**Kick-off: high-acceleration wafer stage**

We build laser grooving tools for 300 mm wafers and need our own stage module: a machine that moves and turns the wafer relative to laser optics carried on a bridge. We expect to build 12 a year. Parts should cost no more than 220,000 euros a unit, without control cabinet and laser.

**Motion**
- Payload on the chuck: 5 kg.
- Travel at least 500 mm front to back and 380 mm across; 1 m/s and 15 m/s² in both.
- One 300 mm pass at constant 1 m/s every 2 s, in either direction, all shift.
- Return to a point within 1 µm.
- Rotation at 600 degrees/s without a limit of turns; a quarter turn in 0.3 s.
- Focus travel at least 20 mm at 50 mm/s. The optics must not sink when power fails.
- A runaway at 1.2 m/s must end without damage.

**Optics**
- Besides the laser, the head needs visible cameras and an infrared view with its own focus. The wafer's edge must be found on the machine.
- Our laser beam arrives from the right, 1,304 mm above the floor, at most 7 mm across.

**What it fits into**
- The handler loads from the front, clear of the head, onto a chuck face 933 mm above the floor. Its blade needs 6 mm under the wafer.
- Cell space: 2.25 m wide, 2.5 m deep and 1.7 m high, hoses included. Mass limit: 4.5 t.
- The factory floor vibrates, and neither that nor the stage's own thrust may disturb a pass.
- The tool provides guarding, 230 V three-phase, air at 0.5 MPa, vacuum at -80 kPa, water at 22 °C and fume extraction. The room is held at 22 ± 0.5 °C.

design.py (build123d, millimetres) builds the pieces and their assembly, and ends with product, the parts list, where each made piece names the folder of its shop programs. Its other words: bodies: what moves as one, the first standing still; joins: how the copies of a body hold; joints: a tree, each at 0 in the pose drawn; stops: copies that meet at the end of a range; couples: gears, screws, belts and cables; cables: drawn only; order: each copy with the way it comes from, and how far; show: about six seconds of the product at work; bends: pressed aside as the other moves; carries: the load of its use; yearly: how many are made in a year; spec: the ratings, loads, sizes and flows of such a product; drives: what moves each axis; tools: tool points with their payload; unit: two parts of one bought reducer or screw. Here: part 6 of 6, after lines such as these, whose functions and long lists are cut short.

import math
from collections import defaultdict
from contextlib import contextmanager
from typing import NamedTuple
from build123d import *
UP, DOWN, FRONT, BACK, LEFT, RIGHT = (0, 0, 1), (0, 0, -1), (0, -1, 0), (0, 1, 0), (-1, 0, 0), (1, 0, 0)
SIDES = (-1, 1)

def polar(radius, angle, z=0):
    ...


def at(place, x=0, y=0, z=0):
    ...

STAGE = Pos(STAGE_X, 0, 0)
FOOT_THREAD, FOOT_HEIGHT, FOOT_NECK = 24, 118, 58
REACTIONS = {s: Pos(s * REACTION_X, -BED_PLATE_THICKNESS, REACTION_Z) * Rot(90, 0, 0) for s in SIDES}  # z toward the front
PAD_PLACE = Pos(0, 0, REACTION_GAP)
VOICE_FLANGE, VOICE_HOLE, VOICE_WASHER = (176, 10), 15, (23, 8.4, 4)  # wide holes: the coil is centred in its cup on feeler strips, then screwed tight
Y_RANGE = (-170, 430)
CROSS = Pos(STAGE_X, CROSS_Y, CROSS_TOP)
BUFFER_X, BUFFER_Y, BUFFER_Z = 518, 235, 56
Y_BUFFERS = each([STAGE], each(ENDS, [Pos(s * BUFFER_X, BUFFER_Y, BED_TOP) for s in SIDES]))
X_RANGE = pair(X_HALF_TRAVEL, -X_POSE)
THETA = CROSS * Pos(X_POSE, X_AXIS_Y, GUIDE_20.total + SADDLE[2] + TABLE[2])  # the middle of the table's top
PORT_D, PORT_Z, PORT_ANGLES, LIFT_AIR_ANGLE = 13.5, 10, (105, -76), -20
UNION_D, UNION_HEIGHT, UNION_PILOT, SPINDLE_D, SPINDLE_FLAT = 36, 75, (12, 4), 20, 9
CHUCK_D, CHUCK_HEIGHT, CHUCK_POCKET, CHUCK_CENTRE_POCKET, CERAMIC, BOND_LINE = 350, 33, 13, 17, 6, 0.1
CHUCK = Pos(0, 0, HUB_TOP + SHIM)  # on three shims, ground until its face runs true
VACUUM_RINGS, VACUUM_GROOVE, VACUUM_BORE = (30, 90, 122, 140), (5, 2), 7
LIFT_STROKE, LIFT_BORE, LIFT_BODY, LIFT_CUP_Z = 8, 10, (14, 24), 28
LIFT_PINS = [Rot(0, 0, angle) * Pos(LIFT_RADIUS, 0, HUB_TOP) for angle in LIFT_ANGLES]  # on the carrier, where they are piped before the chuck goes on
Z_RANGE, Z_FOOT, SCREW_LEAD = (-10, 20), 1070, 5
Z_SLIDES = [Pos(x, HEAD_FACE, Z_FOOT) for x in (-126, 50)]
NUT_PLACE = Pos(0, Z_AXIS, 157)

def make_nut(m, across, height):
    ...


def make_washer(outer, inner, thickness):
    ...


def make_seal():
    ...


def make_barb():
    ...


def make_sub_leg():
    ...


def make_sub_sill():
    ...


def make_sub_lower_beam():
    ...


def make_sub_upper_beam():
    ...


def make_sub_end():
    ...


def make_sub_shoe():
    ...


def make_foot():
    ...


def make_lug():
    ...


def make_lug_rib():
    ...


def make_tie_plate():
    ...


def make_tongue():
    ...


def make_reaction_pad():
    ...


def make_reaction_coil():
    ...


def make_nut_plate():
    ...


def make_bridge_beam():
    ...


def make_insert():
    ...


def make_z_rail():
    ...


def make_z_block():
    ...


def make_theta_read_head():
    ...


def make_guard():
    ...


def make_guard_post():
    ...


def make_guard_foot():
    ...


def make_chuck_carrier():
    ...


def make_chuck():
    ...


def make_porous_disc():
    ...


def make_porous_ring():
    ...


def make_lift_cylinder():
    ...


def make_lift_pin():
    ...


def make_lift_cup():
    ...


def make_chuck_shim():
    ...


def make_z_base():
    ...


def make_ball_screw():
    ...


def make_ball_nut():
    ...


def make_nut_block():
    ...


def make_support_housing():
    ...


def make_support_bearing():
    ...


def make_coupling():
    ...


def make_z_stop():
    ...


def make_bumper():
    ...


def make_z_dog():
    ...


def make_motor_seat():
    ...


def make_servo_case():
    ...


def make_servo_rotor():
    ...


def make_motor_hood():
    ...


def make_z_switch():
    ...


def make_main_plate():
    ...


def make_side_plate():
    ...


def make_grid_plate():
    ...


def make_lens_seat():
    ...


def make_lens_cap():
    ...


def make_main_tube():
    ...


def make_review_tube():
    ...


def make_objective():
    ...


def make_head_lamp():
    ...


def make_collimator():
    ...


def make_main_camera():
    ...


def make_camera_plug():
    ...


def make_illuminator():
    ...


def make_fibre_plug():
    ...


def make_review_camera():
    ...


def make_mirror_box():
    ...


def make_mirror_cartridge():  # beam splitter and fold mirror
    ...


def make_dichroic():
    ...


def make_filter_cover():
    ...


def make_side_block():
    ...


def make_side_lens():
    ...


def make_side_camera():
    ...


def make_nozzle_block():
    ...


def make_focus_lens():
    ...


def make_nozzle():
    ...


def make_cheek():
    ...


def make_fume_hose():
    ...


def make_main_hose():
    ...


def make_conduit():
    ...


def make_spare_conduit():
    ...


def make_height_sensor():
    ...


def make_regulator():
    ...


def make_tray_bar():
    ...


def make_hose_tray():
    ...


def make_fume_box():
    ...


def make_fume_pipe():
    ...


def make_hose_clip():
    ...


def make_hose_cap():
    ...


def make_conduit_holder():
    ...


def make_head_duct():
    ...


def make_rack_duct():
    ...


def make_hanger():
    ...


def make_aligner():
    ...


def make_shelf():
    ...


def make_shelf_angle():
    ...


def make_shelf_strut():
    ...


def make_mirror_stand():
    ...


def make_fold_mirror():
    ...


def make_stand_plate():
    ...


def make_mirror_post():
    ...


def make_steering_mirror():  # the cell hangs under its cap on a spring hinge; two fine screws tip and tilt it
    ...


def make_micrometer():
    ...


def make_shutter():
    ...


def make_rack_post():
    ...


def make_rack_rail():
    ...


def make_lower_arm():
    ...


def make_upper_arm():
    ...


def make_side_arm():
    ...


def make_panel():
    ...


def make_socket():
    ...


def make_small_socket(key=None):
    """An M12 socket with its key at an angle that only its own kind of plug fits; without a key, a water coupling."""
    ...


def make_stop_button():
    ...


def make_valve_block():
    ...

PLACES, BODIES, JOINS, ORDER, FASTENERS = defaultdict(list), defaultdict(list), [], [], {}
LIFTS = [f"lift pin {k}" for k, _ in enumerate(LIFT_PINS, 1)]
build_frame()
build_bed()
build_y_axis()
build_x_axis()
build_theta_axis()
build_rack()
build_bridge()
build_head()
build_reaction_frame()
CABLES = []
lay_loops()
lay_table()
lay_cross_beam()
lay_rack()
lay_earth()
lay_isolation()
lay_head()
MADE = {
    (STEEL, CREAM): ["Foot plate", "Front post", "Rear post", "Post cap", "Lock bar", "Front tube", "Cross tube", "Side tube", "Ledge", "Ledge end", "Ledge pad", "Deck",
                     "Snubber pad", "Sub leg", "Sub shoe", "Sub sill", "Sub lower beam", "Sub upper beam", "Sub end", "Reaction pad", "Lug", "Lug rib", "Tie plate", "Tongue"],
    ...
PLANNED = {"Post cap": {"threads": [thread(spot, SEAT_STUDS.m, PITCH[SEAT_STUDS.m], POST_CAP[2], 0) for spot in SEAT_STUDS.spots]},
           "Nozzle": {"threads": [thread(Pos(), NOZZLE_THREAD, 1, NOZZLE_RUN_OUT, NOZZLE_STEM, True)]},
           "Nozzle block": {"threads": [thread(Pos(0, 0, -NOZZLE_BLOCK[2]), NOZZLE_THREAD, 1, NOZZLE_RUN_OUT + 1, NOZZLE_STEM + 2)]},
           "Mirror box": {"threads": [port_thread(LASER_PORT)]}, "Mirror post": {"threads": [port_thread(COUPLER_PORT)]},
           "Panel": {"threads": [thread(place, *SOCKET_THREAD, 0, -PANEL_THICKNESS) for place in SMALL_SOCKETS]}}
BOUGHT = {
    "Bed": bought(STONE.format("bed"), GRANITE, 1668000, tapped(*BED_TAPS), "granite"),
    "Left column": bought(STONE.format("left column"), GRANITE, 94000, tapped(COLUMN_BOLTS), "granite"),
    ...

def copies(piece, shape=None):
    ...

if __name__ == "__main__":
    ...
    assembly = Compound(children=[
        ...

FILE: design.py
        *copies("Theta read head", make_theta_read_head()),  # Theta read head
        *copies("Guard foot", make_guard_foot()),  # Guard foot
        *copies("Guard", make_guard()),  # Guard
        *copies("Guard post", make_guard_post()),  # Guard post
        *copies("Chuck carrier", make_chuck_carrier()),  # Chuck carrier
        *copies("Vacuum seal", make_seal()),  # Vacuum seal
        *copies("Chuck", make_chuck()),  # Chuck
        *copies("Porous disc", make_porous_disc()),  # Porous disc
        *copies("Porous ring", make_porous_ring()),  # Porous ring
        *copies("Lift cylinder", make_lift_cylinder()),  # Lift cylinder
        *copies("Lift pin", make_lift_pin()),  # Lift pin
        *copies("Lift cup", make_lift_cup()),  # Lift cup
        *copies("Tube barb", make_barb()),  # Tube barb
        *copies("Chuck shim", make_chuck_shim()),  # Chuck shim
        *copies("Rack post", make_rack_post()),  # Rack post
        *copies("Rack rail", make_rack_rail()),  # Rack rail
        *copies("Lower arm", make_lower_arm()),  # Lower arm
        *copies("Upper arm", make_upper_arm()),  # Upper arm
        *copies("Rack duct", make_rack_duct()),  # Rack duct
        *copies("Panel", make_panel()),  # Panel
        *copies("Socket", make_socket()),  # Socket
        *copies("Encoder socket", make_small_socket(45)),  # Encoder socket
        *copies("Data socket", make_small_socket(135)),  # Data socket
        *copies("Signal socket", make_small_socket(225)),  # Signal socket
        *copies("Stop socket", make_small_socket(315)),  # Stop socket
        *copies("Water coupling", make_small_socket()),  # Water coupling
        *copies("Stop button", make_stop_button()),  # Stop button
        *copies("Valve block", make_valve_block()),  # Valve block
        *copies("Side arm", make_side_arm()),  # Side arm
        *copies("Nut plate", make_nut_plate()),  # Nut plate
        *copies("Bridge beam", make_bridge_beam()),  # Bridge beam
        *copies("Insert", make_insert()),  # Insert
        *copies("Tray bar", make_tray_bar()),  # Tray bar
        *copies("Hose tray", make_hose_tray()),  # Hose tray
        *copies("Fume box", make_fume_box()),  # Fume box
        *copies("Fume pipe", make_fume_pipe()),  # Fume pipe
        *copies("Head duct", make_head_duct()),  # Head duct

        *copies("Conduit holder", make_conduit_holder()),  # Conduit holder
        *copies("Hanger", make_hanger()),  # Hanger
        *copies("Aligner", make_aligner()),  # Aligner
        *copies("Shelf angle", make_shelf_angle()),  # Shelf angle
        *copies("Shelf", make_shelf()),  # Shelf
        *copies("Mirror stand", make_mirror_stand()),  # Mirror stand
        *copies("Fold mirror", make_fold_mirror()),  # Fold mirror
        *copies("Stand plate", make_stand_plate()),  # Stand plate
        *copies("Mirror post", make_mirror_post()),  # Mirror post
        *copies("Steering mirror", make_steering_mirror()),  # Steering mirror
        *copies("Micrometer", make_micrometer()),  # Micrometer
        *copies("Shutter", make_shutter()),  # Shutter
        *copies("Shelf strut", make_shelf_strut()),  # Shelf strut
        *copies("Main hose", make_main_hose()),  # Main hose
        *copies("Hose clip", make_hose_clip()),  # Hose clip
        *copies("Hose cap", make_hose_cap()),  # Hose cap
        *copies("Conduit", make_conduit()),  # Conduit
        *copies("Spare conduit", make_spare_conduit()),  # Spare conduit
        *copies("Z base", make_z_base()),  # Z base
        *copies("Z rail", make_z_rail()),  # Z rail
        *copies("Z block", make_z_block()),  # Z block
        *copies("Z stop", make_z_stop()),  # Z stop
        *copies("Bumper", make_bumper()),  # Bumper
        *copies("Z dog", make_z_dog()),  # Z dog
        *copies("Z limit switch", make_z_switch()),  # Z limit switch
        *copies("Ball screw", make_ball_screw()),  # Ball screw
        *copies("Ball nut", make_ball_nut()),  # Ball nut
        *copies("Nut block", make_nut_block()),  # Nut block
        *copies("Support housing", make_support_housing()),  # Support housing
        *copies("Support bearing", make_support_bearing()),  # Support bearing
        *copies("Coupling", make_coupling()),  # Coupling
        *copies("Motor seat", make_motor_seat()),  # Motor seat
        *copies("Servo case", make_servo_case()),  # Servo case
        *copies("Servo rotor", make_servo_rotor()),  # Servo rotor
        *copies("Motor hood", make_motor_hood()),  # Motor hood
        *copies("Side plate", make_side_plate()),  # Side plate
        *copies("Lens seat", make_lens_seat()),  # Lens seat
        *copies("Review tube", make_review_tube()),  # Review tube
        *copies("Objective", make_objective()),  # Objective
        *copies("Lens cap", make_lens_cap()),  # Lens cap
        *copies("Grid plate", make_grid_plate()),  # Grid plate
        *copies("Illuminator", make_illuminator()),  # Illuminator
        *copies("Fibre plug", make_fibre_plug()),  # Fibre plug
        *copies("Review camera", make_review_camera()),  # Review camera
        *copies("Main plate", make_main_plate()),  # Main plate
        *copies("Mirror box", make_mirror_box()),  # Mirror box
        *copies("Mirror cartridge", make_mirror_cartridge()),  # Mirror cartridge
        *copies("Dichroic", make_dichroic()),  # Dichroic
        *copies("Collimator", make_collimator()),  # Collimator
        *copies("Filter cover", make_filter_cover()),  # Filter cover
        *copies("Side block", make_side_block()),  # Side block
        *copies("Nozzle block", make_nozzle_block()),  # Nozzle block
        *copies("Focus lens", make_focus_lens()),  # Focus lens
        *copies("Nozzle", make_nozzle()),  # Nozzle
        *copies("Cheek", make_cheek()),  # Cheek
        *copies("Main tube", make_main_tube()),  # Main tube
        *copies("Head lamp", make_head_lamp()),  # Head lamp
        *copies("Tube adapter", make_objective()),  # Tube adapter
        *copies("Main camera", make_main_camera()),  # Main camera
        *copies("Camera plug", make_camera_plug()),  # Camera plug
        *copies("Side lens", make_side_lens()),  # Side lens
        *copies("Side camera", make_side_camera()),  # Side camera
        *copies("Height sensor", make_height_sensor()),  # Height sensor
        *copies("Regulator", make_regulator()),  # Regulator
        *copies("Fume hose", make_fume_hose()),  # Fume hose
        *copies("Tie plate", make_tie_plate()),  # Tie plate
        *copies("Tongue", make_tongue()),  # Tongue
        *copies("Sub leg", make_sub_leg()),  # Sub leg
        *copies("Sub shoe", make_sub_shoe()),  # Sub shoe
        *copies("Sub sill", make_sub_sill()),  # Sub sill
        *copies("Sub lower beam", make_sub_lower_beam()),  # Sub lower beam
        *copies("Sub upper beam", make_sub_upper_beam()),  # Sub upper beam
        *copies("Sub end", make_sub_end()),  # Sub end
        *copies("Reaction pad", make_reaction_pad()),  # Reaction pad
        *copies("Lug", make_lug()),  # Lug
        *copies("Lug rib", make_lug_rib()),  # Lug rib
        *copies("Reaction coil", make_reaction_coil()),  # Reaction coil
        *copies("Wide washer", make_washer(*VOICE_WASHER)),  # Wide washer
        *copies("Foot nut", make_nut(FOOT_THREAD, 36, 12)),  # Foot nut
        *copies("Foot", make_foot()),  # Foot
        *copies("Button screw M3x8"),  # Button screw M3x8
        *copies("Button screw M3x10"),  # Button screw M3x10
        *copies("Button screw M4x8"),  # Button screw M4x8
        *copies("Button screw M4x10"),  # Button screw M4x10
        *copies("Button screw M4x12"),  # Button screw M4x12
        *copies("Button screw M5x8"),  # Button screw M5x8
        *copies("Button screw M5x12"),  # Button screw M5x12
        *copies("Button screw M5x14"),  # Button screw M5x14
        *copies("Button screw M5x16"),  # Button screw M5x16
        *copies("Button screw M6x12"),  # Button screw M6x12
        *copies("Button screw M6x16"),  # Button screw M6x16
        *copies("Button screw M8x30"),  # Button screw M8x30
        *copies("Cap screw M3x6"),  # Cap screw M3x6
        *copies("Cap screw M3x8"),  # Cap screw M3x8
        *copies("Cap screw M3x10"),  # Cap screw M3x10
        *copies("Cap screw M3x20"),  # Cap screw M3x20
        *copies("Cap screw M3x30"),  # Cap screw M3x30
        *copies("Cap screw M4x8"),  # Cap screw M4x8
        *copies("Cap screw M4x10"),  # Cap screw M4x10
        *copies("Cap screw M4x12"),  # Cap screw M4x12
        *copies("Cap screw M4x16"),  # Cap screw M4x16
        *copies("Cap screw M4x25"),  # Cap screw M4x25
        *copies("Cap screw M4x30"),  # Cap screw M4x30
        *copies("Cap screw M4x35"),  # Cap screw M4x35
        *copies("Cap screw M4x40"),  # Cap screw M4x40
        *copies("Cap screw M4x45"),  # Cap screw M4x45
        *copies("Cap screw M5x12"),  # Cap screw M5x12
        *copies("Cap screw M5x16"),  # Cap screw M5x16
        *copies("Cap screw M5x20"),  # Cap screw M5x20
        *copies("Cap screw M5x25"),  # Cap screw M5x25
        *copies("Cap screw M5x30"),  # Cap screw M5x30
        *copies("Cap screw M5x35"),  # Cap screw M5x35
        *copies("Cap screw M5x40"),  # Cap screw M5x40
        *copies("Cap screw M5x50"),  # Cap screw M5x50
        *copies("Cap screw M6x16"),  # Cap screw M6x16
        *copies("Cap screw M6x20"),  # Cap screw M6x20
        *copies("Cap screw M6x25"),  # Cap screw M6x25
        *copies("Cap screw M6x35"),  # Cap screw M6x35
        *copies("Cap screw M6x45"),  # Cap screw M6x45
        *copies("Cap screw M6x55"),  # Cap screw M6x55
        *copies("Cap screw M8x20"),  # Cap screw M8x20
        *copies("Cap screw M8x25"),  # Cap screw M8x25
        *copies("Cap screw M8x30"),  # Cap screw M8x30
        *copies("Cap screw M8x35"),  # Cap screw M8x35
        *copies("Cap screw M8x55"),  # Cap screw M8x55
        *copies("Cap screw M8x70"),  # Cap screw M8x70
        *copies("Cap screw M8x170"),  # Cap screw M8x170
        *copies("Cap screw M10x12"),  # Cap screw M10x12
        *copies("Cap screw M10x25"),  # Cap screw M10x25
        *copies("Cap screw M10x55"),  # Cap screw M10x55
        *copies("Cap screw M12x50"),  # Cap screw M12x50
        *copies("Cap screw M16x160"),  # Cap screw M16x160
        *copies("Countersunk screw M4x20"),  # Countersunk screw M4x20
        *copies("Countersunk screw M5x16"),  # Countersunk screw M5x16
        *copies("Countersunk screw M5x20"),  # Countersunk screw M5x20
        *copies("Countersunk screw M6x16"),  # Countersunk screw M6x16
        *copies("Countersunk screw M6x20"),  # Countersunk screw M6x20
        *copies("Countersunk screw M8x25"),  # Countersunk screw M8x25
        *copies("Countersunk screw M10x35"),  # Countersunk screw M10x35
        *copies("Countersunk screw M10x40"),  # Countersunk screw M10x40
    ])

THETA_AT = list(THETA.position)
SCREW_AXES = [list((slide * NUT_PLACE).position) for slide in Z_SLIDES]
SERVO_FORCE = 2 * math.pi / (SCREW_LEAD / 1000) * 0.9  # newtons for each N m of the motor
product = {
    "name": "High-acceleration wafer stage with granite bridge",
    "yearly": 12,
    "pieces": {**{piece: {"folder": piece.lower().replace(" ", "_"), "material": material, "finish": finish, **PLANNED.get(piece, {})}
                  for (material, finish), names in MADE.items() for piece in names}, **BOUGHT},
    "bodies": dict(BODIES),  # the granite floats on its isolators, 2 mm each way between the snubbers; it and the frame stand as one body
    "joins": JOINS,
    "joints": [
        {"name": "y", "type": "slide", "on": "base", "moves": "y", "at": list(CROSS.position), "axis": BACK, "range": Y_RANGE},
        {"name": "x", "type": "slide", "on": "y", "moves": "x", "at": THETA_AT, "axis": RIGHT, "range": X_RANGE},
        {"name": "theta", "type": "hinge", "on": "x", "moves": "theta", "at": THETA_AT, "axis": UP},
        *({"name": name, "type": "slide", "on": "theta", "moves": name, "at": list((THETA * pin).position), "axis": UP, "range": [0, LIFT_STROKE]} for name, pin in zip(LIFTS, LIFT_PINS)),
        *({"name": name, "type": "slide", "on": "base", "moves": name, "at": at, "axis": UP, "range": Z_RANGE} for name, at in zip(("z", "z2"), SCREW_AXES)),
        *({"name": name, "type": "hinge", "on": "base", "moves": name, "at": at, "axis": UP} for name, at in zip(("z screw", "z2 screw"), SCREW_AXES)),
    ],
    "stops": [  # Y and X end where they touch their buffers, which give another 50 and 19 mm in a crash
        *({"joint": "y", "at": at, "between": ["Cross beam-1", f"Y buffer-{k}"]} for at, k in zip(Y_RANGE, (1, 3))),
        *({"joint": "x", "at": at, "between": ["Coil plate-1", f"X buffer-{k}"]} for at, k in zip(X_RANGE, (1, 2))),
        *({"joint": name, "at": at, "between": [f"Lift pin-{k}", f"Lift cylinder-{k}"]} for k, name in enumerate(LIFTS, 1) for at in (0, LIFT_STROKE)),
        *({"joint": name, "at": Z_RANGE[0], "between": [f"Ball nut-{k}", f"Bumper-{3 * k - 2}"]} for k, name in enumerate(("z", "z2"), 1)),
        *({"joint": name, "at": Z_RANGE[1], "between": [f"Bumper-{3 * k}", f"Support housing-{k}"]} for k, name in enumerate(("z", "z2"), 1)),
    ],
    "couples": [{"follows": f"{name} screw", "drive": name, "ratio": -360 / SCREW_LEAD, "between": [f"Ball screw-{k}", f"Ball nut-{k}"], "unit": True} for k, name in enumerate(("z", "z2"), 1)],
    "drives": [
        {"joint": "y", "by": ["Magnet track-3", "Y coil-1"], "rated": 1000, "peak": 4000, "speed": 1000},  # left and right motor as one drive
        {"joint": "x", "by": ["Magnet track-14", "X coil-1"], "rated": 330, "peak": 1320, "speed": 1000},
        {"joint": "theta", "by": ["Theta stator-1", "Theta rotor-1"], "rated": 12, "peak": 36, "speed": 600},
        *({"joint": name, "by": [f"Lift cylinder-{k}", f"Lift pin-{k}"], "rated": 28, "peak": 32, "speed": 50} for k, name in enumerate(LIFTS, 1)),  # 39 N at 0.5 MPa, less the spring
        *({"joint": name, "by": [f"Servo case-{k}", f"Servo rotor-{k}"], "rated": round(1.27 * SERVO_FORCE, -2), "peak": round(3.8 * SERVO_FORCE, -2), "speed": 50, "brake": True}
          for k, name in enumerate(("z", "z2"), 1)),
    ],
    "tools": [{"on": "Chuck-1", "at": list((THETA * CHUCK * Pos(0, 0, CHUCK_HEIGHT)).position), "payload_kg": 5}],
    # The stage goes into a larger tool, which brings the guard with its door switches, the laser, the chiller and the fume extractor, in a room held at 22 +- 0.5 C.
    # Supply: the controller's cabinet is left out, and the cables end at the rack's panel, each lead in a socket of its own.
    #   230 V three-phase, behind the cabinet's 32 A breaker and type B RCD, through two contactors that the stop button opens, a fuse to each amplifier;
    #   24 V 10 A from the cabinet, through an electronic breaker for each socket: 2 A on cores of 0.25 mm2, 1 A on the 3 and 4 mm leads of 0.14 mm2;
    #   5 V 0.5 A from each amplifier's encoder input; air at 0.5 MPa and vacuum at -80 kPa to the valve block; water at 22 C, 1 l/min in each of two circuits.
    # Earth: the motor sockets' earth contacts are wired to the panel, and 4 mm2 leads go on to the frame, from it to both magnet cups with their bed plates,
    #   to the copper bar that is screwed to every segment of a Y track and, through the loops, to the Y and X links; the fourth core of each motor cable earths its motor.
    # Motor sockets (M23, each coded differently), with a pair for the thermistor: Y coils and reaction coils, amplifiers of 20 A peak, 4 x 2.5 mm2;
    #   X coil, 15 A peak, 4 x 1.5 mm2; theta motor, 10 A peak, 4 x 1 mm2; Z servos, 10 A peak, 4 x 0.75 mm2, two encoder pairs and a pair for the 24 V 0.4 A brake output.
    # Encoder sockets: the read heads of Y (two), X and theta (two, averaged), to their amplifiers' encoder inputs, each shielded 12 x 0.14 mm2.
    # Data sockets: the four cameras, with power over their data lead; the main camera has a 24 V lead besides.
    # Signal sockets, 24 V: both lamps, the height sensor, each slide's twin switch, the shutter, the five solenoids (outputs of 0.1 A) with the pressure switch, each isolator (1 A),
    #   each vibration sensor, and the sensor boards with their 0.5 A fuses. The tower's board takes the X switches, the rack's the Y switches and the vacuum switch.
    # Stop socket: both channels of the stop button go to the safety relay, which drops the contactors, the brakes and the shutter.
    # Runaway: an amplifier drops its torque and shorts its coil at 1.2 m/s, at a lost encoder signal and at a limit switch;
    #   so the buffers get 160 J in Y (218 kg) and 40 J in X (53 kg). The Y and X switches trip 3 mm before their buffers, the slides' 2 mm before their bumpers.
    # Y loop, 16 pods: four motors, five read heads in three pods, the tower's board, earth, three for air and four for water; the X loop takes those of the table on.
    # Air: the valve block feeds the levelling valves, the isolators and, through the regulator, the nozzle; the loops take vacuum to the chuck, purge air to the theta motor
    #   and air to the lift pins, which share one valve and rise on equal throttles; the pressure switch and the height sensor tell that the wafer is up or down.
    # Water: one circuit cools both Y coils, one the X coil; 300 W warm a circuit by 4 K, and the phenolic spacers pass about 0.25 W/K to the cross beam.
    # Laser: the host's beam passes the shutter and the two mirrors on the shelf into the fibre, and leaves it by the collimator behind the mirror box.
    # Fumes go from the cheeks' feet through two hoses, the pipes in the beam and the collector to the main hose.
    "cables": CABLES,
    "bends": [[f"Fume hose-{k}", f"Fume pipe-{k}"] for k in (1, 2)],
    "order": ORDER,
    "show": [
        {"move": {"y": Y_RANGE[0] + 5, "z": 15}, "seconds": 0.6},
        {"move": dict.fromkeys(LIFTS, LIFT_STROKE), "seconds": 0.3},
        {"move": dict.fromkeys(LIFTS, 0), "seconds": 0.3},
        {"move": {"y": 74, "x": 231, "theta": 90, "z2": -7}, "seconds": 0.9},
        {"move": {"y": -40, "x": 140, "z": -7, "z2": 15}, "seconds": 0.5},
        {"move": {"x": -150}, "seconds": 0.5},
        {"move": {"y": 74}, "seconds": 0.25},
        {"move": {"x": 140}, "seconds": 0.5},
        {"move": {"y": 190}, "seconds": 0.25},
        {"move": {"x": -150}, "seconds": 0.5},
        {"move": {"y": 420, "x": 0, "theta": 180, "z": 17}, "seconds": 0.7},
        {"move": {"y": 0, "theta": 0, "z": 0, "z2": 0}, "seconds": 0.8},
    ],
    "carries": [{"on": ["Porous disc-1", "Porous ring-1"], "newtons": 50}],
    "spec": {
        "loads": [{"on": f"Reaction pad-{k}", "newtons": 1900, "way": way, "at": list((STAGE * REACTIONS[s] * PAD_PLACE).position)}
                  for k, s in enumerate(SIDES, 1) for way in (FRONT, BACK)]
        + [{"on": "Buffer wall-1", "newtons": 8300, "way": FRONT, "at": list(at(Y_BUFFERS[0], 0, 0, BUFFER_Z))}],
        "grams": 3500000,
        "volts": 230,
        "flows": [{"of": "air", "bar": 0.8, "bore": 2, "in": list(at(THETA, *polar(UNION_D / 2 - 3, PORT_ANGLES[1], PORT_Z))),
                   "out": list(at(THETA * CHUCK, VACUUM_RINGS[1], 0, CHUCK_HEIGHT - CERAMIC - VACUUM_GROOVE[1] / 2))}],  # the chuck's vacuum
    },
}
